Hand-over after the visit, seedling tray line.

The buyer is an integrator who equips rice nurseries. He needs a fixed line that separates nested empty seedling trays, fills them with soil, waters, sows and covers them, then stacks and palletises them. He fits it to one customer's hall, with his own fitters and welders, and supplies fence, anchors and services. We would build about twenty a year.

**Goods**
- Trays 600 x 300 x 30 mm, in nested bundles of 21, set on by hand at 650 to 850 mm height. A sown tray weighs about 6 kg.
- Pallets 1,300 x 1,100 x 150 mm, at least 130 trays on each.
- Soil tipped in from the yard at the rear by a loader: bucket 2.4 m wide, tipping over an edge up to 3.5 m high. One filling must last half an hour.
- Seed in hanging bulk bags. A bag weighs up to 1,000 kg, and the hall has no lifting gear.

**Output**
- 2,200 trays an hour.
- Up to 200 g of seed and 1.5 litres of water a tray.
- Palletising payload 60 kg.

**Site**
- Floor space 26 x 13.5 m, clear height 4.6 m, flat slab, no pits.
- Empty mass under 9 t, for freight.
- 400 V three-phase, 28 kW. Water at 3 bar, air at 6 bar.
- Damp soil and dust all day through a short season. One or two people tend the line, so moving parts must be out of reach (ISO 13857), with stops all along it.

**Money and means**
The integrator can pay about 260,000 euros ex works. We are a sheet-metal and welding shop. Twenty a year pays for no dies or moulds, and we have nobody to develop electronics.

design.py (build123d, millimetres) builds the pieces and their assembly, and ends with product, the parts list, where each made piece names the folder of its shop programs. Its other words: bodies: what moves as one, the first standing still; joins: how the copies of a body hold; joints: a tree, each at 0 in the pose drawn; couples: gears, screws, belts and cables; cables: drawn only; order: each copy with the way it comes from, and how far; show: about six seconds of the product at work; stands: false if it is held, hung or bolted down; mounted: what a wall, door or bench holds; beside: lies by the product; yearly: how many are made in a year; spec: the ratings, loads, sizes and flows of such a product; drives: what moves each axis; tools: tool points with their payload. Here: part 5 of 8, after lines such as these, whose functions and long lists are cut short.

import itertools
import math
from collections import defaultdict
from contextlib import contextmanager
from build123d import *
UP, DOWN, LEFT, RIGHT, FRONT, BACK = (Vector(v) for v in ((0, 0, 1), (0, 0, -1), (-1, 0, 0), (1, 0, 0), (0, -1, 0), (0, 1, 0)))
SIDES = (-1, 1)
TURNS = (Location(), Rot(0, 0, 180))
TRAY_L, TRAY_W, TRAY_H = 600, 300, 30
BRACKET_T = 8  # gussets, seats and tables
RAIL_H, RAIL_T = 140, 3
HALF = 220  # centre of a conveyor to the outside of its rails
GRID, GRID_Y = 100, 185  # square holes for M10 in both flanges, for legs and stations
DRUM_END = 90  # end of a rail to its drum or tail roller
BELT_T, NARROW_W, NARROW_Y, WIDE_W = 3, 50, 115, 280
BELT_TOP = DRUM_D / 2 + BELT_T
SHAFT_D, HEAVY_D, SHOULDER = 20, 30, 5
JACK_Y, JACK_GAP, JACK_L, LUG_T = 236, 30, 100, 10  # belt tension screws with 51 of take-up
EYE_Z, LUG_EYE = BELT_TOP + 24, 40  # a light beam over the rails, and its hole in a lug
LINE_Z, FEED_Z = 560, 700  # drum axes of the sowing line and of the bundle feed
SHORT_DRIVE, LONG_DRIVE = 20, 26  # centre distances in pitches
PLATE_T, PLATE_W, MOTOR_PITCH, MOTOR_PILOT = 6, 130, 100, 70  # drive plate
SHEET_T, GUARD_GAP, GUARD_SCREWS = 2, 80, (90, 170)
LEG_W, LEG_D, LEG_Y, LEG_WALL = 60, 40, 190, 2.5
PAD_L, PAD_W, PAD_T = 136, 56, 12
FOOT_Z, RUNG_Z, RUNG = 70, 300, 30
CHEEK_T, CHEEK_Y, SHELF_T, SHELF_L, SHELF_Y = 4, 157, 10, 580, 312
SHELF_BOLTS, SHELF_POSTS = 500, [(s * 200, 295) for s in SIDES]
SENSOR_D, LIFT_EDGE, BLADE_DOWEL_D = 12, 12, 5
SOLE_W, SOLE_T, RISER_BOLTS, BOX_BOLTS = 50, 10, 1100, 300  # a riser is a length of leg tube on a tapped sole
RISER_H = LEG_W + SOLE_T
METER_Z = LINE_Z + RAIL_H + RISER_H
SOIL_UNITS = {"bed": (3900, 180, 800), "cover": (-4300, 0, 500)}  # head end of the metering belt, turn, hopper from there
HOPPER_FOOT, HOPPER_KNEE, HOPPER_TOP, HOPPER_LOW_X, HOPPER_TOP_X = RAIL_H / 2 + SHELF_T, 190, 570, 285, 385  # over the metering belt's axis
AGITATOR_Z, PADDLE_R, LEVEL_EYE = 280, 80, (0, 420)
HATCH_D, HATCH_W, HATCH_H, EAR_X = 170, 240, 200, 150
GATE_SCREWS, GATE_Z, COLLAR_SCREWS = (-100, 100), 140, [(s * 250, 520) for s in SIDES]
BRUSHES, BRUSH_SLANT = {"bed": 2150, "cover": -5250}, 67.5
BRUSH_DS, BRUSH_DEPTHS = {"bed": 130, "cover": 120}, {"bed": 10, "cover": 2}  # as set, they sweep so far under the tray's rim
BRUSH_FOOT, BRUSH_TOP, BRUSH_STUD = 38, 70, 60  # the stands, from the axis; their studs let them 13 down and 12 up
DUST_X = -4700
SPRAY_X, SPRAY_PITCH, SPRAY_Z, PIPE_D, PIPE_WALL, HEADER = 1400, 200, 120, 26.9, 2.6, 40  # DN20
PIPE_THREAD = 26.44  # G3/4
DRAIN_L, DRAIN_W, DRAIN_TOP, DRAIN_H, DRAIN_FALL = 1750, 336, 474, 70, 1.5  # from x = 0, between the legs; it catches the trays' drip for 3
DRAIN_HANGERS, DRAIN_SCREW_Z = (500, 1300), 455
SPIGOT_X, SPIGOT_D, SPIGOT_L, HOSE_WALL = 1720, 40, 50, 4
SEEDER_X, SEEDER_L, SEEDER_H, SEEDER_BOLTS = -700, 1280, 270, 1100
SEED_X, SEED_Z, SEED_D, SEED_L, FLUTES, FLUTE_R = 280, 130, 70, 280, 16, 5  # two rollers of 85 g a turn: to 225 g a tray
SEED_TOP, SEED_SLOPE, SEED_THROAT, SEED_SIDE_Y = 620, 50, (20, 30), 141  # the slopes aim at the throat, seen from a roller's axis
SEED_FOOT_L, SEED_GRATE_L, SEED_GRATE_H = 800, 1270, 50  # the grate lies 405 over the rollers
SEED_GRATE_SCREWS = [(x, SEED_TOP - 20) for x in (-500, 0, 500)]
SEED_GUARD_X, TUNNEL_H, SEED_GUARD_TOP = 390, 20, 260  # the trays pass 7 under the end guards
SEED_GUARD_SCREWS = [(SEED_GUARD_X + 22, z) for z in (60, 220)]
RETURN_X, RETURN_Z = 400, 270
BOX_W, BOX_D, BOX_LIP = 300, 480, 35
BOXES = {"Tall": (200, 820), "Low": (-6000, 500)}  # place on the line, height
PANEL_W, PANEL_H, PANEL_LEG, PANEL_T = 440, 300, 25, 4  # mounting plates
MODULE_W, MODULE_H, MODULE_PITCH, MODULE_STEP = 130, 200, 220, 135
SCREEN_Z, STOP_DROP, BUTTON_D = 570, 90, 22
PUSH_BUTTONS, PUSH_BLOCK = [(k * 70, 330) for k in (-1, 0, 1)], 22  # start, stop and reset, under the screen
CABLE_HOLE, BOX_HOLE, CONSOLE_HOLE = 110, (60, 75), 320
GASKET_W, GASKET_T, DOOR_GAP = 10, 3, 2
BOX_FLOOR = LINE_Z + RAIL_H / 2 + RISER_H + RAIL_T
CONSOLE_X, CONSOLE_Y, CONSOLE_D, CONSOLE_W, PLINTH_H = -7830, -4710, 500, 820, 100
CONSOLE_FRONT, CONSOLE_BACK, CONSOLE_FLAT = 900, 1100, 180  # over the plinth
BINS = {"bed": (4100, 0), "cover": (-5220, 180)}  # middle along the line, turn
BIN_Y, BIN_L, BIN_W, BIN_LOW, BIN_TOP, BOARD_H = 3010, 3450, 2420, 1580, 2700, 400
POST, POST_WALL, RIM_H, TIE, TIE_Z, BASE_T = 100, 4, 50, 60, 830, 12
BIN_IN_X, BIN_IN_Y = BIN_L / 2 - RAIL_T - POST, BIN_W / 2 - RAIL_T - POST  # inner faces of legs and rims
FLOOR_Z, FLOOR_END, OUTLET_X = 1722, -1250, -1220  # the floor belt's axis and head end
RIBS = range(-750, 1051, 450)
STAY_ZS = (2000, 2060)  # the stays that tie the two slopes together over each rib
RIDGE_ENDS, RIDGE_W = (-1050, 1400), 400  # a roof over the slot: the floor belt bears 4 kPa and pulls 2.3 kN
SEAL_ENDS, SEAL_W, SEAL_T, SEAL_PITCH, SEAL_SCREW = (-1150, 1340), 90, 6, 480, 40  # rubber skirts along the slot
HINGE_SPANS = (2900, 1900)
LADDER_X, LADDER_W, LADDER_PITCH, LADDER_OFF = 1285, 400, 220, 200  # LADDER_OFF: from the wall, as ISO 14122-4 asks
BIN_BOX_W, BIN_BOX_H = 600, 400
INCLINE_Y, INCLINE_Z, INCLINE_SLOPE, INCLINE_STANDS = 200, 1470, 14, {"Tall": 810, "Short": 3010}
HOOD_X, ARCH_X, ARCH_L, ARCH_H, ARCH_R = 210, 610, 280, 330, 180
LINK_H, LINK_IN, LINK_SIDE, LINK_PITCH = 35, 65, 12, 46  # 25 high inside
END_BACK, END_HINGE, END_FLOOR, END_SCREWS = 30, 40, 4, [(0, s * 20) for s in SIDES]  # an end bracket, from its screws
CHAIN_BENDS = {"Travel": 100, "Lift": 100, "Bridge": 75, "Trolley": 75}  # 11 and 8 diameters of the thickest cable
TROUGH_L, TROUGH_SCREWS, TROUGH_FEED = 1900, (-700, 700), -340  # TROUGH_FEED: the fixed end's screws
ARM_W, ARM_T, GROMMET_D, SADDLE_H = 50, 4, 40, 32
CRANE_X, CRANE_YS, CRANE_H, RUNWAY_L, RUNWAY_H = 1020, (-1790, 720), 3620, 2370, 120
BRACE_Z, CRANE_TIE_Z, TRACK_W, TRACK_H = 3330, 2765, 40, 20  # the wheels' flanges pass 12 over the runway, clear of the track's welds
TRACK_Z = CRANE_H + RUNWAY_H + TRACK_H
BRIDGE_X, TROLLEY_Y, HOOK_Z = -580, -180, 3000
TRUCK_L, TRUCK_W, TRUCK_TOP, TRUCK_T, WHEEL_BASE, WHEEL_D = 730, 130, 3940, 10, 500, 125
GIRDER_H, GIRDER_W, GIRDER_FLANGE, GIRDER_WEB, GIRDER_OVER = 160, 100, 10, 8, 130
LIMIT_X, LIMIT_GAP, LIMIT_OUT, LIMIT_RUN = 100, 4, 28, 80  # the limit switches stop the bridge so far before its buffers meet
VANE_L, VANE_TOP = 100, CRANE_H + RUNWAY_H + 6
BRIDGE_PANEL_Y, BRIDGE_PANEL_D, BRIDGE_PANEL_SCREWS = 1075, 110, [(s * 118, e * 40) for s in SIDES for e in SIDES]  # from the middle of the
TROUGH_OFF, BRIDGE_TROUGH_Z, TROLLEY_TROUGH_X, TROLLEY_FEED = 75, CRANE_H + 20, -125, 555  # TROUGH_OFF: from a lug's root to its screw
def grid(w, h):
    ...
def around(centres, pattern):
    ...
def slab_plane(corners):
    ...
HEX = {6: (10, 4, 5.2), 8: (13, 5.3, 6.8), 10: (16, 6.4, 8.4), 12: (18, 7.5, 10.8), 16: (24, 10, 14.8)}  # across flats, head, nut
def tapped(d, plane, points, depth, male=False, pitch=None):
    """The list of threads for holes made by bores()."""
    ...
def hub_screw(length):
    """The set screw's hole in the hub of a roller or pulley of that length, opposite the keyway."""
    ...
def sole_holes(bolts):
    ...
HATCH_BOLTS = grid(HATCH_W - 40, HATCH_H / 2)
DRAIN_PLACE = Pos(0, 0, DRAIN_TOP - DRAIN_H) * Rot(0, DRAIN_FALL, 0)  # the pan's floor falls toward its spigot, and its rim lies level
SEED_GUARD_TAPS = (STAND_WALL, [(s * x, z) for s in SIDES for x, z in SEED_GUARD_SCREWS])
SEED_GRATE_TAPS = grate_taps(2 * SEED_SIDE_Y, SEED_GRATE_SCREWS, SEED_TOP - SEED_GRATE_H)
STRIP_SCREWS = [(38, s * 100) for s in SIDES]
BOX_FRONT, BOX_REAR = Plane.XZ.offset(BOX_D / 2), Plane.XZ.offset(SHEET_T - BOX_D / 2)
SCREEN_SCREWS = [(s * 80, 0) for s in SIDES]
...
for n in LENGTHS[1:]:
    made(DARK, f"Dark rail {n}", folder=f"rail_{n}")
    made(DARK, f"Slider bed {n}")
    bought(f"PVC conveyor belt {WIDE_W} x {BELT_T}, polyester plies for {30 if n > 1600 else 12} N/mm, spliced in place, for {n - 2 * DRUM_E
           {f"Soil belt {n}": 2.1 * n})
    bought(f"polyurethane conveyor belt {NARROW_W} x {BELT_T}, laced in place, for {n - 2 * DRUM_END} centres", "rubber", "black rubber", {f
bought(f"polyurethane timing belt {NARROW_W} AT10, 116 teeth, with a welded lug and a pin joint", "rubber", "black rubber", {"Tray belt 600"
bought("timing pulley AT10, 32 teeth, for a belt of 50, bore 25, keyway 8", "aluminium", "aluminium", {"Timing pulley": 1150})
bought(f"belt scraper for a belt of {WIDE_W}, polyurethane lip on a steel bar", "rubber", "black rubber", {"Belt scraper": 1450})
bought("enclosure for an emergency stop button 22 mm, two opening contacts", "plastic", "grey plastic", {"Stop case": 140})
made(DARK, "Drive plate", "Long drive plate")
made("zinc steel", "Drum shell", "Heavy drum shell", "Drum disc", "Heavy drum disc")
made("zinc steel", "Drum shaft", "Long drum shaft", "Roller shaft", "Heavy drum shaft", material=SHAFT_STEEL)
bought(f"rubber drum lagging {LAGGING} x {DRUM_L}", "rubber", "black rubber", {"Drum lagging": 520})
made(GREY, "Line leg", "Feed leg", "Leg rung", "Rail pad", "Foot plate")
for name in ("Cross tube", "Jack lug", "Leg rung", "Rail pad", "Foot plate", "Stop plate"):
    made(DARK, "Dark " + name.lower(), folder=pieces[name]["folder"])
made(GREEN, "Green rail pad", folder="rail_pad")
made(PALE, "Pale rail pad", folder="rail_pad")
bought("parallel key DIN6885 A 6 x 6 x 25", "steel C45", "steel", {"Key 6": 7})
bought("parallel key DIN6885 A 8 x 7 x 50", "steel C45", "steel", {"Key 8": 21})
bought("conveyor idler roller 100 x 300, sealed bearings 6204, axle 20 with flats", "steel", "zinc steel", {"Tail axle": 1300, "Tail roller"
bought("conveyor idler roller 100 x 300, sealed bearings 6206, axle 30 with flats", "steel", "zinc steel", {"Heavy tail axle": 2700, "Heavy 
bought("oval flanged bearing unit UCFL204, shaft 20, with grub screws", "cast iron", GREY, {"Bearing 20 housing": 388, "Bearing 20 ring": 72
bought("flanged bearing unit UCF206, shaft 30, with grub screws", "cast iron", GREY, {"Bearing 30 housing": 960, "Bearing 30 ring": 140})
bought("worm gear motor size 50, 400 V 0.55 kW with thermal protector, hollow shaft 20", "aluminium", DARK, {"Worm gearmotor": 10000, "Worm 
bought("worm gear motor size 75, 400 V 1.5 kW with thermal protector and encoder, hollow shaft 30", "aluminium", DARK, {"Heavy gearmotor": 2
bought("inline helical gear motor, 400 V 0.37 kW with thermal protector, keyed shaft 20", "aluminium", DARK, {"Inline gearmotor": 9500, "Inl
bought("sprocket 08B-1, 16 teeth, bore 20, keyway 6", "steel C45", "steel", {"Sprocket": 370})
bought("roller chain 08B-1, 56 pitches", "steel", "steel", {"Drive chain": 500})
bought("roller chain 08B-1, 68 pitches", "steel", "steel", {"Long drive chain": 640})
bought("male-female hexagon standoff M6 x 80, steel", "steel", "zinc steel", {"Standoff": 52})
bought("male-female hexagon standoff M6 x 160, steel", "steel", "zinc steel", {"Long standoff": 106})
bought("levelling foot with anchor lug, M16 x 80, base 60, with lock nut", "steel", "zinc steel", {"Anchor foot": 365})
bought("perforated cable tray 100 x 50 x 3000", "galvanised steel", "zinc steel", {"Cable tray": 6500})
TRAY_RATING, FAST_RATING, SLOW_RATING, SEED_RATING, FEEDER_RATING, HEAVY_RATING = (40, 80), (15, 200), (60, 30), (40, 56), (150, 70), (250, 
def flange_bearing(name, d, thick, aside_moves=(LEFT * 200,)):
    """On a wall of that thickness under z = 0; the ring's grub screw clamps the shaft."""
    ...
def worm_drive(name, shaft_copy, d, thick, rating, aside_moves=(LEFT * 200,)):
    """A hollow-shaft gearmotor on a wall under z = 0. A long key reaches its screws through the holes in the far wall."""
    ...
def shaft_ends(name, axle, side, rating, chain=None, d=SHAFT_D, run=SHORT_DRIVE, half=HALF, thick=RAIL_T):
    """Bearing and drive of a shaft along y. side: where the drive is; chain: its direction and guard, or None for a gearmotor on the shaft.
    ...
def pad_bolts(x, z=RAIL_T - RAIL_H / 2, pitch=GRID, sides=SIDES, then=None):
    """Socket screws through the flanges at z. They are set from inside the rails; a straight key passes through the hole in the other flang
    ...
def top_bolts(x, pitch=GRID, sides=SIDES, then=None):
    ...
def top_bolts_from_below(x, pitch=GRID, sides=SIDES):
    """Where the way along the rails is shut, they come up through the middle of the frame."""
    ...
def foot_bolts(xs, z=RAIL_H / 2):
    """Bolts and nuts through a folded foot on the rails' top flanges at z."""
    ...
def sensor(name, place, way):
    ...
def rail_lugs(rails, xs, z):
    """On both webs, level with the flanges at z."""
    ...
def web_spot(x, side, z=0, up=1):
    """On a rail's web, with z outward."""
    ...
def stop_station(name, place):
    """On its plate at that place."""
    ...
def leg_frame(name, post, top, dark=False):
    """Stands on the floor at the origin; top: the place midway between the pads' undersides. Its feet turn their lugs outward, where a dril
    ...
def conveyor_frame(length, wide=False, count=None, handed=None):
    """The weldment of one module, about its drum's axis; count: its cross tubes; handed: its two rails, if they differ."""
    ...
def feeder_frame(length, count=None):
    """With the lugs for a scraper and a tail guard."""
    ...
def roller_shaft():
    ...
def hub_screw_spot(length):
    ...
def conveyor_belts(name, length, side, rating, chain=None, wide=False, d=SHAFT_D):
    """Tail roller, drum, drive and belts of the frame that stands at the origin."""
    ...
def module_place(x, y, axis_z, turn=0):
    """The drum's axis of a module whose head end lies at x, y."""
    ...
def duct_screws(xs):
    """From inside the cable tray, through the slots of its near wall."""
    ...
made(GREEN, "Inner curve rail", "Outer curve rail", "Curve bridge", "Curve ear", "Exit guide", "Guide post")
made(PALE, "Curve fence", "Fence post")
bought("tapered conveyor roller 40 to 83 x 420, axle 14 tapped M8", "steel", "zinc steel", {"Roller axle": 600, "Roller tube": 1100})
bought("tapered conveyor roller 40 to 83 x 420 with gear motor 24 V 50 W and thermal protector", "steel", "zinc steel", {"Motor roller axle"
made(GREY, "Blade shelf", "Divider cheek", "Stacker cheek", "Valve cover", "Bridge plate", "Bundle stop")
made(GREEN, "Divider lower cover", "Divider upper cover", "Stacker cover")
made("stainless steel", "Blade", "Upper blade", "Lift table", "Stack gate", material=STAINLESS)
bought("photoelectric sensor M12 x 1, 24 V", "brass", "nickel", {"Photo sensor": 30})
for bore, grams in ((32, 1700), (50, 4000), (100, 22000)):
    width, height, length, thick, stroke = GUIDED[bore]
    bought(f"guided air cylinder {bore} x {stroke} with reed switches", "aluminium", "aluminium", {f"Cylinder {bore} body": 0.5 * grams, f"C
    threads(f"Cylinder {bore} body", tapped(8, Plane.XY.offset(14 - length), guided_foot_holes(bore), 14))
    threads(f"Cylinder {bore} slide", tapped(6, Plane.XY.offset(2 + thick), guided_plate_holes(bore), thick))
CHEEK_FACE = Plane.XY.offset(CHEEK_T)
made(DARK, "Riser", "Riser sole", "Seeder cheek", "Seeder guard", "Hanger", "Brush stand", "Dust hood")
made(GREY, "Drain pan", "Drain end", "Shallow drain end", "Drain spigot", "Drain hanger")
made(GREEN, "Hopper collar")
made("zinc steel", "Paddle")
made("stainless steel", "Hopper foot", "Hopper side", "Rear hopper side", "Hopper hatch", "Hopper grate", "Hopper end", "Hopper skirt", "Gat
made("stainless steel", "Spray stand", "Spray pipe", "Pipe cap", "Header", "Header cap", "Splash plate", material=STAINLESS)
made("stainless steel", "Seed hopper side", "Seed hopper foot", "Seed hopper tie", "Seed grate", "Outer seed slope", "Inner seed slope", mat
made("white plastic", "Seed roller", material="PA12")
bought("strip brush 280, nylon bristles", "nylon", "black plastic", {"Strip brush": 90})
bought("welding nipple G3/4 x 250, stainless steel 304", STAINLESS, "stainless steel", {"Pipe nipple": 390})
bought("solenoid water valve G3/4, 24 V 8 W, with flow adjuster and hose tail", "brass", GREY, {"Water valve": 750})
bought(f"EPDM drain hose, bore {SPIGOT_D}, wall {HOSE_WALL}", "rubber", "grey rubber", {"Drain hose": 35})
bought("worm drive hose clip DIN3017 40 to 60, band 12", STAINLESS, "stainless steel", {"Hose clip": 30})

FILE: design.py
threads("Seed grate", *[tapped(6, *side, RAIL_T) for side in SEED_GRATE_TAPS])
threads("Seeder cheek", tapped(5, *SEED_GUARD_TAPS, RAIL_T))
threads("Rear hopper side", tapped(SENSOR_D, Plane.XY.offset(RAIL_T), [LEVEL_EYE], RAIL_T, pitch=1))
threads("Gate strip", tapped(6, Plane.XY.offset(PLATE_T), [(x, 0) for x in GATE_SCREWS], PLATE_T))
for name, d in BRUSH_DS.items():
    bought(f"roller brush {d} x {WIDE_W}, nylon bristles, bore 25", "nylon", "grey plastic", {f"{name.capitalize()} brush": 1100})
    threads(f"{name.capitalize()} brush", tapped(6, *hub_screw(WIDE_W), 10))
pieces["Heat set insert"] = {"bought": "INSERT M6x9"}
threads("Pipe nipple", tapped(PIPE_THREAD, Plane.XY.offset(250), [(0, 0)], 15, male=True, pitch=1.814))
threads("Water valve", tapped(PIPE_THREAD, Plane.XY.offset(15), [(0, 0)], 15, pitch=1.814))
for name in ("Outer seed slope", "Inner seed slope"):
    threads(name, tapped(4, Plane.XY.offset(SHEET_T), STRIP_SCREWS, SHEET_T))


def soil_hopper(name, collar):
    """Over a belt that runs toward -x. The agitator goes into the finished hopper from the rear."""
    agitator = joint(name + " agitator", "hinge", (0, 0, AGITATOR_Z), FRONT)
    with aside(name + " hopper", UP * 1000):
        side = 1 if heading(BACK).Y > 0 else -1
        first, second = ("Hopper side", "Rear hopper side")[::side]
        sides = [put(first, spot(0, -HALF + RAIL_T, 0, FRONT))]
        ends = put("Hopper end", *TURNS, way=BACK * 500, weld=sides)
        put("Hopper skirt", TURNS[1], way=BACK * 500, weld=sides + ends)
        for turn, end in zip(TURNS, ends):
            put("Gate strip", turn * spot(HOPPER_LOW_X - RAIL_T, 0, GATE_Z, LEFT), way=BACK * 500, weld=end)
        skirt = put("Hopper skirt", TURNS[0], way=BACK * 300, weld=ends)
        sides.append(put(second, spot(0, HALF, 0, FRONT), way=BACK * 300, weld=[*ends, skirt]))
        for turn, wall in zip(TURNS, reversed(sides)):
            put("Hopper foot", turn * Pos(0, 0, RAIL_H / 2), way=DOWN * 100, weld=wall)
        with aside(agitator, BACK * side * 700, spot(0, side * RAIL_T, AGITATOR_Z, BACK * side), agitator):
            axle = put("Long drum shaft", Location())
            for k in range(3):
                put("Paddle", Pos(0, 0, 100 * k - 107) * Rot(0, 0, 60 * k), way=UP * 500, weld=axle)
        with within(spot(0, side * HALF, AGITATOR_Z, BACK * side)):
            put("Hopper hatch", Location(), way=UP * 200)
            fasten("Bolt M10x16", [Pos(x, y, RAIL_T) for x, y in HATCH_BOLTS])
            fasten("Nut M10", [spot(x, y, -RAIL_T, DOWN) for x, y in HATCH_BOLTS], 18)
            with within(Pos(0, 0, RAIL_T)):
                worm_drive(agitator, axle, SHAFT_D, RAIL_T, SLOW_RATING, [DOWN * 40, local(UP) * 500])
        with within(spot(0, -side * HALF, AGITATOR_Z, FRONT * side)):
            flange_bearing(agitator, SHAFT_D, RAIL_T)
        put("Hopper grate", spot(0, 0, HOPPER_TOP, DOWN))
        for turn, lift in zip(TURNS, (2, 26)):
            with within(turn):
                put("Gate", spot(HOPPER_LOW_X, 0, BELT_TOP + lift, RIGHT), way=RIGHT * 50)
                fasten("Screw M6x12", [spot(HOPPER_LOW_X + RAIL_T, y, GATE_Z, RIGHT) for y in GATE_SCREWS])
                if collar:
                    put("Hopper collar", spot(0, -HALF, 0, FRONT), way=FRONT * 100)
                fasten("Screw M6x10", [spot(x, -HALF - RAIL_T * collar, z, FRONT) for x, z in COLLAR_SCREWS])
        sensor(name + " level", spot(LEVEL_EYE[0], side * (HALF - CHEEK_T), LEVEL_EYE[1], BACK * side), BACK * side * 100)
    fasten("Bolt M10x25", [Pos(x, y, RAIL_H / 2 + SHELF_T) for x, y in grid(2 * EAR_X, 2 * JACK_Y)])


def hubbed_roller(name, piece, length, side, way=UP * 100):
    """A seed roller, which is keyed, or a brush. Gives the shaft's copy."""
    with aside(name, way, spot(axis=BACK * side), name):
        axle = roller_shaft() if piece == "Seed roller" else put("Drum shaft", Location())
        roller = put(piece, Location(), way=UP * 600)
        if piece == "Seed roller":
            put("Heat set insert", hub_screw_spot(length), way=LEFT * 30, weld=roller, join="press")  # melted in
        fasten("Set screw M6x10", [hub_screw_spot(length)], 30)
    return axle


def brush(name, x):
    """It sweeps against the trays' travel. Its stands, which carry the drive too, are clamped between nuts on four studs:
    the lower nuts set the depth, by 1.5 a turn, and take up the bristles' wear."""
    axis_z, level = BELT_TOP + TRAY_H - BRUSH_DEPTHS[name] + BRUSH_DS[name] / 2, Rot(0, 90, 0)
    studs, foot = grid(2 * GRID, 2 * GRID_Y), axis_z - BRUSH_FOOT
    with within(Pos(x, 0, LINE_Z)):
        for s in SIDES:
            fasten(f"Bolt M10x{BRUSH_STUD}", [spot(u, v, RAIL_H / 2 - RAIL_T, DOWN) for u, v in studs if s * v > 0], 104, [FRONT * s * 150, UP * 400])
        for z in (RAIL_H / 2, foot - HEX[10][2]):
            fasten("Nut M10", [Pos(u, v, z) for u, v in studs], 80)
        spindle = joint(name + " brush", "hinge", (0, 0, axis_z), FRONT)
        with aside(spindle + " unit", UP * 1000):
            with within(Pos(0, 0, axis_z) * level):
                axle = hubbed_roller(spindle, name.capitalize() + " brush", WIDE_W, -1)
            for s, turn in zip((1, -1), TURNS):
                put("Brush stand", turn * Pos(0, 0, foot), way=BACK * s * 200)
        fasten("Nut M10", [Pos(u, v, foot + RAIL_T) for u, v in studs], 40)
        with within(Pos(0, 0, axis_z) * level):
            shaft_ends(spindle, axle, -1, FAST_RATING, (BRUSH_SLANT - 90, name.capitalize() + " brush guard"), run=LONG_DRIVE)


def hood(name, piece, pad, x, shift, then=None, front=None):
    """A bonnet on two pads at x; it is set off from them by shift."""
    with aside(name, UP * 600, Pos(x, 0, RAIL_H / 2)):
        shell = put(piece, Pos(shift, 0, PAD_T))
        put(pad, *[Pos(0, s * GRID_Y) for s in SIDES], way=DOWN * 50, weld=shell)
        if front:
            put(front, spot(shift - ARCH_L / 2 - SHEET_T, 0, PAD_T, RIGHT), way=LEFT * 100, weld=shell)
    top_bolts(x, then=then) if then else top_bolts_from_below(x)


def risers(piece, sole_piece, bolts, under):
    """A pair under z = 0, welded to the two copies given."""
    for s, above in zip(SIDES, under):
        bar = put(piece, spot(20 - bolts / 2, s * GRID_Y, -LEG_W / 2, RIGHT), way=DOWN * 100, weld=above)
        put(sole_piece, Pos(0, s * GRID_Y, -RISER_H), way=DOWN * 100, weld=bar)


def build_soil_units():
    for name, (x, turn, hopper) in SOIL_UNITS.items():
        belt_name, middle = name + " metering belt", 800 - DRUM_END
        with within(module_place(x, 0, METER_Z, turn)):
            with aside(belt_name, UP * 1000):
                rails = conveyor_frame(1600, True)
                rail_lugs(rails, [hopper - DRUM_END + s * EAR_X for s in SIDES], RAIL_H / 2)
                with within(Pos(middle, 0, -RAIL_H / 2)):
                    risers("Riser", "Riser sole", RISER_BOLTS, rails)
                conveyor_belts(belt_name, 1600, *((1, TRAY_RATING, (90, "Wide chain guard")) if turn else (-1, TRAY_RATING, (180, "Round chain guard"))), True)
            with within(Pos(0, 0, LINE_Z - METER_Z)):
                top_bolts_from_below(middle, RISER_BOLTS)
            with within(Pos(hopper - DRUM_END, 0)):
                soil_hopper(name, not turn)
        brush(name, BRUSHES[name])
    with within(Pos(0, 0, LINE_Z)):
        hood("dust hood", "Dust hood", "Dark rail pad", DUST_X, -150)


SPRAY, HEADER_Y, VALVE_Z = Vector(SPRAY_X, 0, LINE_Z + RAIL_H / 2), HALF + 20 + HEADER / 2, SPRAY_Z + HEADER / 2 + 235


def closed_channel(piece, end, length, weld=()):
    shell = put(piece, Location(), weld=weld)
    return [shell, *[put(end, turn * spot(length / 2, 0, 0, RIGHT), weld=shell) for turn in TURNS]]


def build_watering():
    with within(Pos(SPRAY)):
        with aside("watering", UP * 1000):
            y = HEADER_Y
            header = put("Header", spot(SPRAY_PITCH / 2 + 50, y, SPRAY_Z, LEFT, UP))
            for s in SIDES:
                put("Header cap", spot(s * (SPRAY_PITCH / 2 + 50), y, SPRAY_Z, RIGHT * s), way=RIGHT * s * 100, weld=header)
            pipes = put("Spray pipe", *[spot(s * SPRAY_PITCH / 2, -HALF - 10, SPRAY_Z, BACK, DOWN) for s in SIDES], way=FRONT * 100, weld=header)
            for turn in TURNS:
                put("Spray stand", turn, way=FRONT * 600, weld=pipes)
            for s, spray in zip(SIDES, pipes):
                put("Pipe cap", spot(s * SPRAY_PITCH / 2, -HALF - 10, SPRAY_Z, FRONT), way=FRONT * 100, weld=spray)
            put("Pipe nipple", Pos(-SPRAY_PITCH / 2, y, SPRAY_Z + HEADER / 2), weld=header)
            put("Splash plate", spot(0, y + HEADER / 2 + RAIL_T, SPRAY_Z - 10, FRONT), way=BACK * 100, weld=header)
            valve = Pos(-SPRAY_PITCH / 2, y, VALVE_Z)
            put("Water valve", valve)
            terminal("water valve", valve * spot(0, -55, 18, DOWN))
            terminal("water", valve * Pos(0, 0, 185))
        foot_bolts((-1.5 * GRID, 1.5 * GRID), 0)


def build_drain():
    """The pan slides in between the legs, over the bed belt's gearmotor, and hangs on four screws above the water."""
    outlet = DRAIN_PLACE * spot(SPIGOT_X, 0, 0, DOWN)
    with aside("drain pan", [RIGHT * (DRAIN_L + 50), DOWN * 50, FRONT * 600]):
        basin = put("Drain pan", DRAIN_PLACE)
        put("Shallow drain end", DRAIN_PLACE * spot(0, 0, 0, LEFT, FRONT), way=LEFT * 100, weld=basin)
        put("Drain end", DRAIN_PLACE * spot(DRAIN_L, 0, 0, RIGHT), way=RIGHT * 100, weld=basin)
        spigot = put("Drain spigot", outlet, way=DOWN * 100, weld=basin)
    with within(Pos(0, 0, LINE_Z)):
        for x in DRAIN_HANGERS:
            for s, turn in zip((1, -1), TURNS):
                with aside(f"drain hanger {len(places['Drain hanger']) + 1}", BACK * s * 100, Pos(x, 0, -RAIL_H / 2 - PAD_T) * turn):
                    put("Drain hanger", spot(0, DRAIN_W / 2, 0, BACK, LEFT), way=DOWN * 50, weld=put("Rail pad", Pos(0, GRID_Y)))
            pad_bolts(x)
    for s in SIDES:
        fasten("Screw M5x10", [spot(x, s * (DRAIN_W / 2 + CHEEK_T), DRAIN_SCREW_Z, BACK * s) for x in DRAIN_HANGERS])
    with within(outlet * Pos(0, 0, 10)):
        hose = put("Drain hose", Location(), way=UP * 60, weld=spigot, join="press")
        put("Hose clip", Pos(0, 0, 18), way=UP * 60, weld=hose, join="clamp")
        terminal("drain", Pos(0, 0, SPIGOT_L))


def seed_hopper():
    sides = [put("Seed hopper side", spot(0, -SEED_SIDE_Y, 0, FRONT))]
    throats = [(kind, turn * Pos(SEED_X, 0, SEED_Z) * way * Pos(SEED_THROAT[0], 0, SEED_THROAT[1]) * Rot(0, -SEED_SLOPE, 0)) for turn in TURNS
               for kind, way in zip(("Outer", "Inner"), TURNS)]
    slopes = [put(f"{kind} seed slope", place, way=BACK * 400, weld=sides) for kind, place in throats]
    tie = put("Seed hopper tie", Pos(0, 0, SEEDER_H + SHELF_T - SHEET_T), way=BACK * 400, weld=sides)
    sides.append(put("Seed hopper side", spot(0, SEED_SIDE_Y + SHEET_T, 0, FRONT), way=BACK * 200, weld=[*slopes, tie]))
    for s, turn, wall in zip((1, -1), TURNS, reversed(sides)):
        put("Seed hopper foot", turn * Pos(0, 0, SEEDER_H), way=BACK * s * 100, weld=wall)
    for _, place in throats:
        with within(place):
            put("Strip brush", Location(), way=DOWN * 50)
            fasten("Screw M4x8", [spot(x, y, -6, DOWN) for x, y in STRIP_SCREWS], 30)
    put("Seed grate", Pos(0, 0, SEED_TOP - SEED_GRATE_H))
    for s in SIDES:
        fasten("Screw M6x10", [spot(x, s * (SEED_SIDE_Y + SHEET_T), z, BACK * s) for x, z in SEED_GRATE_SCREWS])


def seeder_cheek(turn, way):
    """The nuts for the hopper's bolts are welded under its top flange."""
    with aside(f"seeder cheek {len(places['Seeder cheek']) + 1}", way, turn):
        wall = put("Seeder cheek", Location())
        put("Nut M10", *[spot(s * SHELF_BOLTS / 2, GRID_Y, SEEDER_H - RAIL_T, DOWN) for s in SIDES], way=DOWN * 50, weld=wall)


def build_seeder():
    with within(Pos(SEEDER_X, 0, LINE_Z + RAIL_H / 2)):
        rollers = {f"seed roller {k + 1}": Pos(s * SEED_X, 0, SEED_Z) for k, s in enumerate(SIDES)}
        with aside("seeder", UP * 1000):
            axles = []
            seeder_cheek(TURNS[1], UP * 300)
            for name, place in rollers.items():
                with within(place):
                    axles.append(hubbed_roller(joint(name, "hinge", (0, 0, 0), FRONT), "Seed roller", SEED_L, 1, BACK * 600))
            seeder_cheek(TURNS[0], BACK * 200)
            for (name, place), axle in zip(rollers.items(), axles):
                with within(place):
                    shaft_ends(name, axle, 1, SEED_RATING)
        foot_bolts((-SEEDER_BOLTS / 2, SEEDER_BOLTS / 2), 0)
        for turn in TURNS:
            with within(turn):
                put("Seeder guard", spot(SEED_GUARD_X, 0, 0, RIGHT), way=RIGHT * 300)
                for s in SIDES:
                    fasten("Screw M5x10", [spot(x, s * (HALF - RAIL_T - SHEET_T), z, FRONT * s) for x, z in SEED_GUARD_SCREWS], 120, [RIGHT * 40, UP * 400])
        with aside("seed hopper", UP * 1000):
            seed_hopper()
        fasten("Bolt M10x25", [Pos(x, y, SEEDER_H + SHELF_T) for x, y in grid(SHELF_BOLTS, 2 * GRID_Y)])


def build_seed_return():
    with within(module_place(RETURN_X, 0, RETURN_Z, 180)):  # it carries spilt seed out from under the seeder
        hangers = (500 - DRUM_END, 1300 - DRUM_END)
        with aside("seed return belt", BACK * 1000):
            rails = conveyor_frame(1600, True)
            for s, rail in zip(SIDES, rails):
                for x in hangers:
                    hanger = put("Hanger", Pos(x, s * LEG_Y, RAIL_H / 2), weld=rail)
                    put("Dark rail pad", Pos(x, s * GRID_Y, LINE_Z - RETURN_Z - RAIL_H / 2 - PAD_T), weld=hanger)
            conveyor_belts("seed return belt", 1600, 1, TRAY_RATING, None, True)
        with within(Pos(0, 0, LINE_Z - RETURN_Z)):
            for x in hangers:
                pad_bolts(x)
    duct_screws([RETURN_X - DRUM_END - x for x in hangers])


# ---------------------------------------------------------------- control boxes and console

made(GREY, "Tall box wall", "Low box wall", "Tall box door", "Low box door", "Box lid", "Box sill", "Box riser", "Box sole", "Mounting plate")
made(GREY, "Console floor", "Console side", "Console back", "Console front", "Console door", "Console desk")
made(DARK, "Plinth", "Plinth lug")
for name, (what, _, _, grams) in MODULES.items():
    bought(what, "plastic", "dark grey plastic", {name: grams})
bought(f"rubber membrane grommet for a {CABLE_HOLE} mm hole", "rubber", "black rubber", {"Cable entry": 45})
bought(f"rubber membrane grommet for a {CABLE_HOLE // 2} mm hole", "rubber", "black rubber", {"Small cable entry": 15})
bought("filter fan 24 V 5 W, 100 m3/h, IP54", "plastic", "grey plastic", {"Filter fan": 450})
bought("outlet filter with louvre, IP54", "plastic", "grey plastic", {"Outlet filter": 150})
bought(f"self-adhesive EPDM foam strip {GASKET_W} x {GASKET_T}", "foam", "black rubber", {"Tall box gasket": 12, "Low box gasket": 9, "Bin box gasket": 10, "Console gasket": 14})
bought("touch screen 7 inch, 24 V 8 W", "plastic", "black plastic", {"Touch screen": 600})
bought("emergency stop button 22 mm, two opening contacts", "plastic", "#c0281e plastic", {"Stop button": 40, "Contact block": 40})
bought("push button 22 mm, short body, one contact 24 V", "plastic", "dark grey plastic", {"Push button": 15, "Button block": 15})
bought("signal lamp 24 V 3 W on a stem, 22 mm", "plastic", "grey plastic", {"Signal lamp": 150, "Lamp socket": 40})
bought("main isolator switch 400 V 63 A, 22 mm", "plastic", "white plastic", {"Isolator handle": 120, "Isolator block": 200})
threads("Box sole", tapped(10, Plane.XY.offset(SOLE_T), sole_holes(BOX_BOLTS), SOLE_T))
threads("Mounting plate", tapped(4, Plane.XY.offset(PANEL_LEG), PANEL_SCREWS, PANEL_T))
threads("Touch screen", tapped(5, Plane.XY.offset(12), SCREEN_SCREWS, 12))
threads("Console front", tapped(5, Plane.XY.offset(SHEET_T), CONSOLE_SCREWS, SHEET_T))
threads("Console back", tapped(4, Plane.XY.offset(SHEET_T), DUMP_SCREWS, SHEET_T))
threads("Console side", tapped(4, Plane.XY.offset(SHEET_T), around(CONSOLE_VENTS, FAN_SCREWS), SHEET_T))
threads("Plinth", tapped(6, Plane.XY.offset(RAIL_T), PLINTH_SCREWS, RAIL_T))
for kind in BOXES:
    threads(f"{kind} box wall", tapped(5, Plane.YZ.offset(BOX_W / 2), door_screws(kind), SHEET_T), tapped(4, BOX_REAR, around(box_vents(kind), FAN_SCREWS), SHEET_T))
BUTTONS = {"Stop button": "Contact block", "Push button": "Button block", "Signal lamp": "Lamp socket", "Isolator handle": "Isolator block"}
for head, block in BUTTONS.items():
    threads(head, tapped(BUTTON_D, Plane.XY, [(0, 0)], 20, male=True, pitch=1.5))
    threads(block, tapped(BUTTON_D, Plane.XY, [(0, 0)], 20, pitch=1.5))


def module(piece, place, name, then=()):
    """then: its further way out of a cabinet, in the hall's directions."""
    with within(place):
        then = [local(way) for way in then]
        put(piece, Location(), way=[UP * 150, *then])
        fasten("Screw M4x10", [Pos(0, s * MODULE_PITCH / 2, 6) for s in SIDES], 150, then)
        terminal(name, spot(0, -MODULE_H / 2, 40, FRONT))


def panel(name, place, modules, then=()):
    """Fills the mounting plate at that place; each module's cable is known by the name and its number."""
    for k, piece in enumerate(modules):
        module(piece, place * Pos((k - 1) * MODULE_STEP, 0, PANEL_LEG), f"{name}{k + 1}", then)


def button(head, place, name, then=()):
    """Through a wall of sheet under the place."""
    with within(place):
        put(head, Location(), way=UP * 60)
        put(BUTTONS[head], Pos(0, 0, -SHEET_T), way=[DOWN * 80, *map(local, then)])
        terminal(name, spot(0, -16, -SHEET_T - PUSH_BLOCK / 2, FRONT) if head == "Push button" else spot(0, 0, -SHEET_T - 48, DOWN))


def screen(place, name, then=()):
    with within(place):
        put("Touch screen", Location(), way=UP * 60)
        fasten("Screw M5x10", [spot(x, y, -SHEET_T, DOWN) for x, y in SCREEN_SCREWS], 80, [local(way) for way in then])
        terminal(name, spot(axis=DOWN))


def vents(name, inlet, outlet):
    """The fan blows in, so that no dust is drawn through the seams."""
    for piece, place in (("Filter fan", inlet), ("Outlet filter", outlet)):
        with within(place):
            put(piece, Location(), way=UP * 100)
            fasten("Screw M4x10", [Pos(x, y, PLATE_T) for x, y in FAN_SCREWS])
    terminal(name + " fan", inlet * spot(0, -48, -40, DOWN))


def build_boxes():
    contents = {"Tall": [("Inverter", "Inverter", "Inverter"), ("Breaker block", "Field module")], "Low": [("Inverter", "Inverter", "Valve island")]}
    for kind, (x, height) in BOXES.items():
        name = kind.lower() + " box"
        plates = [spot(SHEET_T - BOX_W / 2, 0, 290 + 340 * k, RIGHT) for k in range(len(contents[kind]))]
        with within(Pos(x, 0, LINE_Z)):
            with aside(name, UP * 1000, Pos(0, 0, BOX_FLOOR - LINE_Z)):
                wall = put(f"{kind} box wall", Location())
                put("Mounting plate", *plates, way=UP * 1000, weld=wall)
                sills = put("Box sill", *[spot(BOX_W / 2 - SHEET_T, 0, z, RIGHT) for z in (0, height - BOX_LIP)], way=RIGHT * 100, weld=wall)
                put("Box lid", Pos(0, 0, height), weld=[wall, sills[1]])
                floor = put("Box lid", Pos(0, 0, -RAIL_T), way=DOWN * 100, weld=[wall, sills[0]])
                with within(Pos(0, 0, -RAIL_T)):
                    risers("Box riser", "Box sole", BOX_BOLTS, [floor, floor])
                put("Cable entry", spot(BOX_HOLE[0], BOX_D / 2, BOX_HOLE[1], BACK), way=BACK * 50)
                if height > SCREEN_Z:
                    screen(spot(0, -BOX_D / 2, SCREEN_Z, FRONT), name + " screen")
                    for k, (u, z) in enumerate(PUSH_BUTTONS):
                        button("Push button", spot(u, -BOX_D / 2, z, FRONT), f"{name} button {k + 1}")
                for k, (place, modules) in enumerate(zip(plates, contents[kind])):
                    panel(f"{name} {'AB'[k]}", place, modules)
                button("Stop button", spot(0, -BOX_D / 2, height - STOP_DROP, FRONT), name + " stop")
                vents(name, *[spot(u, BOX_D / 2, z, BACK, LEFT) for u, z in box_vents(kind)])
                with aside(name + " door", RIGHT * 100, spot(BOX_W / 2 + DOOR_GAP, 0, 0, RIGHT)):
                    put(f"{kind} box gasket", Pos(0, height / 2), way=DOWN * 50, weld=put(f"{kind} box door", Location()), join="glue")
                fasten("Screw M5x10", [spot(BOX_W / 2 + DOOR_GAP + SHEET_T, y, z, RIGHT) for y, z in door_screws(kind)])
            top_bolts_from_below(0, BOX_BOLTS)


def build_console():
    x, y = CONSOLE_D / 2, CONSOLE_W / 2
    contents = [("Heavy inverter", "Heavy inverter", "Servo drive"), ("Breaker block", "Contactor block", "Power supply"), ("Controller", "Field module", "Valve island")]
    plates = [spot(SHEET_T - x, 0, 260 + 320 * k, RIGHT) for k in range(3)]
    with aside("console", UP * 2000, Pos(CONSOLE_X, CONSOLE_Y, PLINTH_H)):
        plinth = put("Plinth", spot(axis=DOWN))
        for s in SIDES:
            anchored.extend(put("Plinth lug", *[spot(e * (x - 90), s * (y - 10), -PLINTH_H, side=BACK * s) for e in SIDES], way=BACK * s * 100, weld=plinth))
        with aside("console case", UP * 300):
            floor = put("Console floor", Location())
            back = put("Console back", spot(-x, 0, 0, RIGHT), way=LEFT * 100, weld=floor)
            put("Mounting plate", *plates, way=UP * 1200, weld=back)
            front = put("Console front", spot(x - SHEET_T, 0, 0, RIGHT), way=RIGHT * 100, weld=floor)
            desk = put("Console desk", Location(), weld=[back, front])
            for s in SIDES:
                put("Console side", spot(0, s * y + SHEET_T * (s < 0), 0, FRONT), way=BACK * s * 100, weld=[floor, back, front, desk])
        fasten("Screw M6x10", [Pos(u, v, RAIL_T) for u, v in PLINTH_SCREWS], 100)
        put("Cable entry", *[spot(-x, s * CONSOLE_HOLE, CABLE_HOLE, LEFT) for s in SIDES], way=LEFT * 50)
        module("Dump valve", spot(-x, *DUMP_VALVE, LEFT, FRONT), "dump valve")
        screen(DESK.location * Pos(DESK_SCREEN, 0), "console screen", [DOWN * 400])
        button("Stop button", DESK.location * Pos(DESK_STOP, 0), "console stop", [DOWN * 400])
        button("Signal lamp", Pos(*LAMP, CONSOLE_BACK), "console lamp", [DOWN * 400, FRONT * 200])
        button("Isolator handle", spot(x, *ISOLATOR, RIGHT), "isolator", [FRONT * 200])
        terminal("isolator load", spot(x, *ISOLATOR, RIGHT) * spot(0, -16, -SHEET_T - 24, FRONT))
        for k, (place, modules) in enumerate(zip(plates, contents)):
            panel(f"console {'ABC'[k]}", place, modules, [DOWN * 250] * (k == 2))
        for s, side in zip(SIDES, ("front", "rear")):
            vents(f"console {side}", *[spot(u, s * y, z, BACK * s, LEFT * s) for u, z in CONSOLE_VENTS])
        with aside("console door", RIGHT * 100, spot(x + DOOR_GAP, 0, 0, RIGHT)):
            put("Console gasket", Pos(0, OPENING_Z), way=DOWN * 50, weld=put("Console door", Location()), join="glue")
        fasten("Screw M5x10", [spot(x + DOOR_GAP + SHEET_T, u, z, RIGHT) for u, z in CONSOLE_SCREWS])


# ---------------------------------------------------------------- soil bins and inclined belts

made(PALE, "Bin base", "Bin leg", "Long rim", "Short rim", "Bin tie", "Bin strut", "Long wall", "Short wall", "Side slope", "Outlet slope", "Rear slope", "Bin rib", "Bin stay")
made(PALE, "Bin ridge", "Skirt clamp", "Ladder stile", "Ladder rung", "Ladder bracket", "Bin box", "Bin box end", "Bin box door", "Head hood")
made(PALE, "Pale mounting plate", folder="mounting_plate", threads=pieces["Mounting plate"]["threads"])
made(GREEN, "Long board", "Short board")
made(GREY, "Belt arch", "Arch front")
made(DARK, "Tall incline leg", "Short incline leg", "Chute side", "Chute front", "Chute rear", "Incline skirt", "Skirt stay")
bought("weld-on butt hinge 160, steel", "steel", "blackened steel", {"Board hinge": 620})
bought(f"skirting rubber {SEAL_W} x {SEAL_T}, 60 Shore A, punched on fitting", "rubber", "black rubber", {"Slot skirt": 1600})
threads("Skirt clamp", tapped(6, Plane.XY.offset(PLATE_T), SEAL_SCREWS, PLATE_T))
threads("Bin box end", tapped(4, Plane.XY.offset(RAIL_T), around([BIN_VENT], FAN_SCREWS), RAIL_T))
threads("Short board", tapped(6, Plane.XY.offset(RAIL_T), short_board_screws(), RAIL_T))
threads("Bin box", tapped(6, Plane.XY.offset(RAIL_T), BIN_BOX_POSTS, RAIL_T))


INCLINE_STOP = web_spot(1900, -1)


def incline(name, x):
    with aside(name, UP * 2000, Pos(x, INCLINE_Y) * Rot(0, 0, 90)):
        with within(INCLINE):
            rails = feeder_frame(3600)
            put("Dark stop plate", INCLINE_STOP, way=FRONT * 100, weld=rails[0])
            sides = [put("Chute side", place, way=UP * 1200, weld=rail) for place, rail in zip(slab_spots(chute_corners()[::-1], RAIL_T), reversed(rails))]
            for piece, rear in (("Chute front", False), ("Chute rear", True)):
                put(piece, slab_plane(chute_end(rear)).location, way=RIGHT * (300 if rear else -300), weld=sides)
            for turn, rail in zip(reversed(TURNS), rails):
                skirt = put("Incline skirt", Pos(sum(SKIRT_ENDS) / 2, 0) * turn, way=[LEFT * 500, UP * 200], weld=rail)
                put("Skirt stay", Pos(SKIRT_STAY_X, 0, RAIL_H / 2) * turn * spot(-PLATE_T / 2, 0, 0, RIGHT), weld=[rail, skirt])
        for kind, at in INCLINE_STANDS.items():
            foot = Pos(stand_top(kind).position.X, 0)
            with within(foot):
                leg_frame(f"{name} {kind.lower()} stand", f"{kind} incline leg", foot.inverse() * stand_top(kind), True)
            with within(INCLINE):
                pad_bolts(at, then=[LEFT * (at + 300)])
        with within(INCLINE):
            hood(name + " arch", "Belt arch", "Rail pad", ARCH_X, 50, [LEFT * (ARCH_X + 300)], "Arch front")
            hood(name + " hood", "Head hood", "Pale rail pad", HOOD_X, -110, [LEFT * (HOOD_X + 300)])
            conveyor_belts(name, 3600, 1, FEEDER_RATING, None, True, HEAVY_D)
            stop_station(name, INCLINE_STOP)

def bin_body():
    """The weldment, about the middle of its floor space. Gives its legs, long rims and walls, front before rear."""
    x, y = BIN_IN_X + POST / 2, BIN_IN_Y + POST / 2
    levels = (BIN_LOW + RIM_H / 2, BIN_TOP - RIM_H / 2)
    legs, rims = {}, {}
    for s in SIDES:
        with aside(f"bin side {len(places['Bin leg']) // 2 + 1}", BACK * s * 500):
            rims[s] = put("Long rim", *[spot(-BIN_IN_X, s * y, z, RIGHT) for z in levels])
            legs[s] = [put("Bin leg", Pos(e * x, s * y, BASE_T), way=RIGHT * e * 200, weld=rims[s]) for e in SIDES]
            anchored.extend(put("Bin base", Pos(e * x, s * y), way=DOWN * 50, weld=post) for e, post in zip(SIDES, legs[s]))
        if s < 0:
            ends = [put("Short rim", *[spot(e * x, -BIN_IN_Y, z, BACK) for z in levels], way=BACK * 200, weld=post) for e, post in zip(SIDES, legs[s])]
    joins.extend([rim, post, "weld"] for pair, post in zip(ends, legs[1]) for rim in pair)
    ribs = {s: put("Bin rib", *[spot(at - s * CHEEK_T / 2, 0, 0, RIGHT * s, BACK * s) for at in RIBS], way=[FRONT * s * 110, UP * 1500]) for s in SIDES}
    slopes = [put("Side slope", place, way=UP * 1500, weld=[rims[s][1], *ribs[s]]) for s, place in zip((1, -1), slab_spots(SIDE_SLOPE, RAIL_T))]
    stays = put("Bin stay", *[spot(at - BRACKET_T / 2, 0, 0, RIGHT) for at in RIBS], way=UP * 1500, weld=slopes)
    for piece, s, (_, rim) in zip(("Outlet slope", "Rear slope"), SIDES, ends):
        put(piece, slab_plane(end_slope(s)).location, way=UP * 1500, weld=[*slopes, rim])
    put("Bin ridge", Pos(sum(RIDGE_ENDS) / 2, 0, STAY_ZS[1]), way=UP * 1500, weld=stays)
    for s in SIDES:
        for at, rib in list(zip(RIBS, ribs[s]))[::4]:
            put("Pale rail pad", Pos(at, s * GRID_Y, FLOOR_Z + RAIL_H / 2), way=DOWN * 100, weld=rib)
    walls = {"Short": [put("Short wall", spot(e * (BIN_IN_X + POST), 0, 0, RIGHT * e, BACK * e), way=RIGHT * e * 200,
                           weld=[legs[-1][k], legs[1][k], *ends[k]]) for k, e in enumerate(SIDES)]}
    walls["Long"] = [put("Long wall", spot(0, s * (BIN_IN_Y + POST), 0, BACK * s, LEFT * s), way=BACK * s * 200, weld=legs[s] + rims[s] + ribs[s]) for s in SIDES]
    return legs, rims, walls


def slot_skirts():
    """They go in from below, through the slot."""
    for s, turn in zip((1, -1), TURNS):
        with within(turn * slab_plane(SIDE_SLOPE).location * Pos(BIN_IN_X + s * SEAL_X, 0)):
            put("Slot skirt", Pos(0, 0, RAIL_T), way=[FRONT * 100, local(DOWN) * 400])
            put("Skirt clamp", Pos(0, 0, RAIL_T + SEAL_T), way=[UP * 10, FRONT * 120, local(DOWN) * 400])
            fasten("Screw M6x16", [spot(x, y, 0, DOWN) for x, y in SEAL_SCREWS])


def ladder(wall):
    """It stands off from the rear wall, and its stiles reach the top of the boards."""
    xs, off = [s * (LADDER_W + RUNG) / 2 for s in SIDES], LADDER_OFF + 10
    with aside("ladder", BACK * 300, Pos(LADDER_X, BIN_W / 2 + off)):
        stiles = [put("Ladder stile", Pos(xs[0], 0, POST))]
        rungs = put("Ladder rung", *[spot(-LADDER_W / 2, 0, z, RIGHT) for z in range(LADDER_PITCH, BIN_TOP + LADDER_PITCH, LADDER_PITCH)], way=RIGHT * 100, weld=stiles)
        stiles.append(put("Ladder stile", Pos(xs[1], 0, POST), way=RIGHT * 100, weld=rungs))
        for x, stile in zip(xs, stiles):
            brackets = put("Ladder bracket", *[spot(x, -off, z, BACK) for z in (BIN_LOW + RIM_H / 2, BIN_TOP - 2 * RIM_H)], way=FRONT * 100, weld=stile)
            joins.extend([bracket, wall, "weld"] for bracket in brackets)


def boards(walls):
    for kind, span, out, turns in (("Short", HINGE_SPANS[1], BIN_L / 2, (90, -90)), ("Long", HINGE_SPANS[0], BIN_W / 2, (180, 0))):
        for turn, wall in zip(turns, walls[kind]):
            with within(Rot(0, 0, turn) * spot(0, out, BIN_TOP, FRONT)):
                board = put(f"{kind} board", Location(), way=DOWN * 200)
                put("Board hinge", *[spot(k * span / 2, 0, 0, DOWN, LEFT) for k in (-1, 0, 1)], way=DOWN * 50, weld=[wall, board])
    for e in SIDES:
        fasten("Screw M6x10", [spot(e * (BIN_L / 2 + RAIL_T), s * (BIN_W / 2 - BOARD_CORNER[0]), BIN_TOP + BOARD_CORNER[1], RIGHT * e) for s in SIDES])


BIN_BOX = spot(BIN_BOX_W / 2 - 20, -BIN_IN_Y - (POST + TIE) / 2, TIE_Z + BIN_BOX_H / 2, FRONT)


def bin_box(tie, strut):
    with within(BIN_BOX):
        case = closed_channel("Bin box", "Bin box end", BIN_BOX_W - 2 * RAIL_T, [tie, strut])[0]
        put("Pale mounting plate", Pos(0, 35, RAIL_T), weld=case)
        put("Small cable entry", Pos(*BIN_BOX_HOLE, RAIL_T), way=UP * 200)
        panel("bin box A", Pos(0, 35, RAIL_T), ("Breaker block", "Heavy inverter", "Heavy inverter"))
        vents("bin box", *[turn * spot(BIN_BOX_W / 2, *BIN_VENT, RIGHT) for turn in TURNS])
        fasten("Long standoff", [Pos(x, y, RAIL_T) for x, y in BIN_BOX_POSTS], 100)
        with aside("bin box door", UP * 200, Pos(0, 0, RAIL_T + 2 * GUARD_GAP)):
            put("Bin box gasket", Location(), way=DOWN * 50, weld=put("Bin box door", Location()), join="glue")
            button("Stop button", Pos(-BIN_BOX_W / 2 + 45, 140, SHEET_T), "bin box stop")
        fasten("Screw M6x12", [Pos(x, y, RAIL_T + 2 * GUARD_GAP + SHEET_T) for x, y in BIN_BOX_POSTS])


def build_feeders():
    for name, (x, turn) in BINS.items():
        place = Pos(x, BIN_Y) * Rot(0, 0, turn)
        incline(name + " incline", (place * Pos(OUTLET_X, 0)).position.X)
        with within(place):
            with aside(name + " bin", UP * 4000):
                legs, rims, walls = bin_body()
                boards(walls)
                if not turn:
                    ladder(walls["Long"][1])
                slot_skirts()
                with aside(name + " floor frame", DOWN * 1000, module_place(FLOOR_END, 0, FLOOR_Z)):
                    feeder_frame(2800, 7)
                with within(Pos(0, 0, FLOOR_Z)):  # it is hung while still open from below
                    for at in RIBS[::4]:
                        top_bolts_from_below(at)
                with within(module_place(FLOOR_END, 0, FLOOR_Z)):
                    conveyor_belts(name + " floor belt", 2800, 1, HEAVY_RATING, None, True, HEAVY_D)
            s = 1 if turn else -1  # the tie at the front is welded in on site, under the inclined belt
            y = s * (BIN_IN_Y + POST / 2)
            tie = put("Bin tie", spot(-BIN_IN_X, y, TIE_Z, RIGHT), way=[DOWN * 300, FRONT * s * 200], weld=legs[s])
            strut = put("Bin strut", Pos(0, y, TIE_Z + TIE / 2), way=FRONT * s * 200, weld=[tie, rims[s][0]])
            if not turn:
                bin_box(tie, strut)


# ---------------------------------------------------------------- energy chains

chain_ends = defaultdict(list)
CHAIN_ENDS = {"Travel": "Palletizer chain end", "Lift": "Palletizer chain end", "Bridge": "Crane chain end", "Trolley": "Crane chain end"}
for kind, links in (("Travel", "35 links on each axis"), ("Bridge", "32 links to the bridge and 36 to the trolley")):
    bought(f"energy chain 25 x {LINK_IN}, pitch {LINK_PITCH}, radius {CHAIN_BENDS[kind]}, {links}, with end brackets and strain-relief combs", "nylon", "black plastic",
           {CHAIN_ENDS[kind]: 90})
made(DARK, "Trough")
threads("Trough", tapped(5, *trough_feed(TROUGH_FEED), SHEET_T))


def screw_on_chain(kind, place):
    """One end of an energy chain, the fixed one first."""
    with within(place):
        put(CHAIN_ENDS[kind], Location(), way=UP * 60)
        fasten("Screw M5x10", [Pos(x, y, END_FLOOR) for x, y in END_SCREWS])
        chain_ends[kind].append((carriers[-1], frames[-1] * Pos(END_HINGE, 0, LINK_H / 2)))


def lay_trough(piece, screws):
    put(piece, Location())
    fasten("Screw M8x12", [Pos(x, 0, SHEET_T) for x in screws])


# ---------------------------------------------------------------- seed bag crane

MID = "#85868a paint"
made(GREY, "Crane base", "Crane post", "Crane gusset", "Runway", "Crane track", "Runway stop", "Brace lug", "Crane brace", "Crane tie", "End truck", "Truck cheek")
made(GREY, "Post head", "Truck end", "Limit vane", "Trough lug", "Tow lug", "Cable saddle")
made(MID, "Girder flange", "Girder web", "Trolley stop", "Long trough", "Trolley arm")
bought("crane control panel 400 V, IP65: radio receiver with hand transmitter, inverter 0.55 kW, brake relay, limit switch inputs, control outputs for the hoist",
       "plastic", "dark grey plastic", {"Bridge panel": 2600})
bought("inductive limit switch M12 x 1, 24 V, range 8, opening contact", "brass", "nickel", {"Limit switch": 35})
bought("crane wheel block 125 with bearings", "cast iron", MID, {"Wheel block": 5500, "Crane wheel": 4500})
bought("crane wheel block 125 with gear motor 400 V 0.18 kW, brake and thermal protector", "cast iron", MID, {"Driven block": 14000, "Driven wheel": 4500})
bought("electric chain hoist 1 t, brake motor 400 V 1.5 kW, trolley gear motor 0.18 kW, thermal protectors", "steel", MID,
       {"Trolley": 28000, "Trolley wheel": 2000, "Hoist": 45000, "Hoist sheave": 2000})
bought("hook block 1 t", "steel", "blackened steel", {"Hook": 4000})
bought("bulk bag of seed with four loops", "polypropylene", "white plastic", {"Seed bag": 150000}, prop=True)
bought("bulk bag of seed with four loops", "polypropylene", "dark grey plastic", {"Bag sling": 500}, prop=True)
threads("Trolley stop", tapped(10, Plane.XY.offset(BASE_T), [(s * 30, 0) for s in SIDES], BASE_T))
threads("End truck", tapped(10, Plane.XY.offset(TRUCK_T), GIRDER_BOLTS, TRUCK_T))
threads("Truck end", tapped(8, Plane.XY.offset(BASE_T), [(0, 0)], BASE_T))
threads("Trough lug", tapped(8, Plane.XY.offset(BRACKET_T), [(0, TROUGH_OFF)], BRACKET_T))
threads("Tow lug", tapped(5, Plane.XY.offset(BRACKET_T), around([(0, TOW_REACH)], END_SCREWS), BRACKET_T))
threads("Trolley arm", tapped(5, Plane.XY, END_SCREWS, ARM_T))
threads("Long trough", tapped(5, *trough_feed(TROLLEY_FEED), SHEET_T))
threads("Trolley", tapped(8, *TROLLEY_TAPS, 12))
threads("Girder web", tapped(5, *WEB_TAPS, GIRDER_WEB))
threads("Limit switch", tapped(SENSOR_D, CHEEK_FACE, [(0, 0)], CHEEK_T + LIMIT_OUT, male=True, pitch=1))
for name in ("Wheel block", "Driven block"):
    threads(name, tapped(10, Plane.XY.offset(BLOCK_TOP), BLOCK_SCREWS, 20))


def crane_portal(y):
    """Gives its posts and its track."""
    with aside(f"crane portal {CRANE_YS.index(y) + 1}", UP * 5000, Pos(0, y)):
        runway, posts = put("Runway", spot(-RUNWAY_L / 2, 0, CRANE_H + RUNWAY_H / 2, RIGHT)), []
        track = put("Crane track", spot(-RUNWAY_L / 2, 0, TRACK_Z - TRACK_H / 2, RIGHT), weld=runway)
        lug = put("Brace lug", spot(-BASE_T / 2, 0, CRANE_H, RIGHT), way=DOWN * 100, weld=runway)
        for turn in TURNS:
            with within(turn):
                put("Runway stop", spot(RUNWAY_L / 2, 0, CRANE_H - 10, RIGHT), way=RIGHT * 100, weld=runway)
                head = put("Post head", Pos(-CRANE_X, 0, CRANE_H - BASE_T), way=DOWN * 100, weld=runway)
                posts.append(put("Crane post", Pos(-CRANE_X, 0, BASE_T), way=DOWN * 100, weld=head))
                anchored.append(put("Crane base", Pos(-CRANE_X, 0), way=DOWN * 100, weld=posts[-1]))
                for k in range(4):
                    with within(Pos(-CRANE_X, 0, BASE_T) * Rot(0, 0, 90 * k)):
                        put("Crane gusset", spot(POST / 2, BRACKET_T / 2, 0, FRONT), way=RIGHT * 200, weld=[posts[-1], anchored[-1]])
                put("Crane brace", Pos(POST / 2 - CRANE_X, 0, BRACE_Z) * Rot(0, -BRACE_SLOPE, 0) * spot(axis=RIGHT, side=UP), way=FRONT * 200, weld=[posts[-1], lug])
        if y == CRANE_YS[1]:  # the rear one carries the bridge's supply, and the vanes for its limit switches
            vane = BRIDGE_REACH - LIMIT_RUN + LIMIT_X + VANE_L / 2
            put("Limit vane", *[spot(s * vane, -POST / 2, VANE_TOP, side=LEFT) for s in SIDES], way=FRONT * 100, weld=runway)
            put("Cable saddle", *[spot(25 - CRANE_X, POST / 2, z, BACK) for z in range(600, CRANE_H, 900)], way=BACK * 50, weld=posts[0])
            put("Trough lug", *[Pos(x, POST / 2, BRIDGE_TROUGH_Z - BRACKET_T) for x in TROUGH_SCREWS], way=BACK * 100, weld=runway)
            with within(Pos(0, POST / 2 + TROUGH_OFF, BRIDGE_TROUGH_Z)):
                lay_trough("Trough", TROUGH_SCREWS)
                screw_on_chain("Bridge", Pos(TROUGH_FEED, 0, SHEET_T))
    return posts, track


def truck_frame(rear):
    """The weldment with its buffers; the other truck lies toward +y. The rear one tows the bridge's chain and carries the limit switches."""
    top = put("End truck", Pos(0, 0, TRUCK_TOP - TRUCK_T))
    inner, outer = put("Truck cheek", *[turn * spot(0, TRUCK_W / 2, WHEEL_Z, FRONT) for turn in TURNS], way=DOWN * 100, weld=top)
    put("Truck end", *[turn * spot(TRUCK_L / 2 - BASE_T, 0, WHEEL_Z, RIGHT) for turn in TURNS], way=DOWN * 200, weld=[top, inner, outer])
    put("Trough lug", Pos(-TROLLEY_TROUGH_X if rear else TROLLEY_TROUGH_X, TRUCK_W / 2, TRUCK_TOP - TRUCK_T - BRACKET_T), way=BACK * 100, weld=inner)
    if rear:
        put("Tow lug", spot(0, -TRUCK_W / 2, TOW_Z - BRACKET_T, side=LEFT), way=FRONT * 100, weld=outer)
        screw_on_chain("Bridge", spot(0, -TRUCK_W / 2 - TOW_REACH, TOW_Z, side=LEFT))
        lugs = [Pos(s * LIMIT_X, TRUCK_W / 2, VANE_TOP + LIMIT_GAP + LIMIT_OUT) for s in SIDES]
        put("Sensor lug", *lugs, way=BACK * 100, weld=inner)
        for k, lug in enumerate(lugs):
            put("Limit switch", lug * Pos(0, LUG_EYE), way=UP * 50)
            terminal(f"bridge limit {k + 1}", lug * Pos(0, LUG_EYE, 60 - LIMIT_OUT))
    for s in SIDES:
        put("Buffer", spot(s * TRUCK_L / 2, 0, WHEEL_Z, RIGHT * s), way=RIGHT * s * 50)


def bridge_fittings():
    """The control panel, and the energy chain to the trolley."""
    with within(Pos(0, sum(CRANE_YS) / 2, TRUCK_TOP)):
        with within(spot(GIRDER_WEB / 2, BRIDGE_PANEL_Y, GIRDER_H / 2, RIGHT)):
            put("Bridge panel", Location(), way=UP * 100)
            fasten("Screw M5x16", [Pos(x, y, PLATE_T) for x, y in BRIDGE_PANEL_SCREWS], 120)
            terminal("bridge panel", Pos(0, 0, BRIDGE_PANEL_D))
        with within(spot(TROLLEY_TROUGH_X, 0, -TRUCK_T, side=FRONT)):
            lay_trough("Long trough", LONG_TROUGH_SCREWS)
            screw_on_chain("Trolley", Pos(TROLLEY_FEED, 0, SHEET_T) * TURNS[1])
    with within(Pos(0, TROLLEY_Y, TRUCK_TOP + TROLLEY_ARM_Z), "crane trolley"):
        seat = spot(TROLLEY_TROUGH_X, 0, 0, side=FRONT)
        put("Trolley arm", seat, way=LEFT * 100)
        fasten("Screw M8x12", [spot(-TROLLEY_HALF - ARM_T, 0, z, LEFT) for z in TROLLEY_ARM_ZS], 120)
        screw_on_chain("Trolley", seat * TURNS[1])
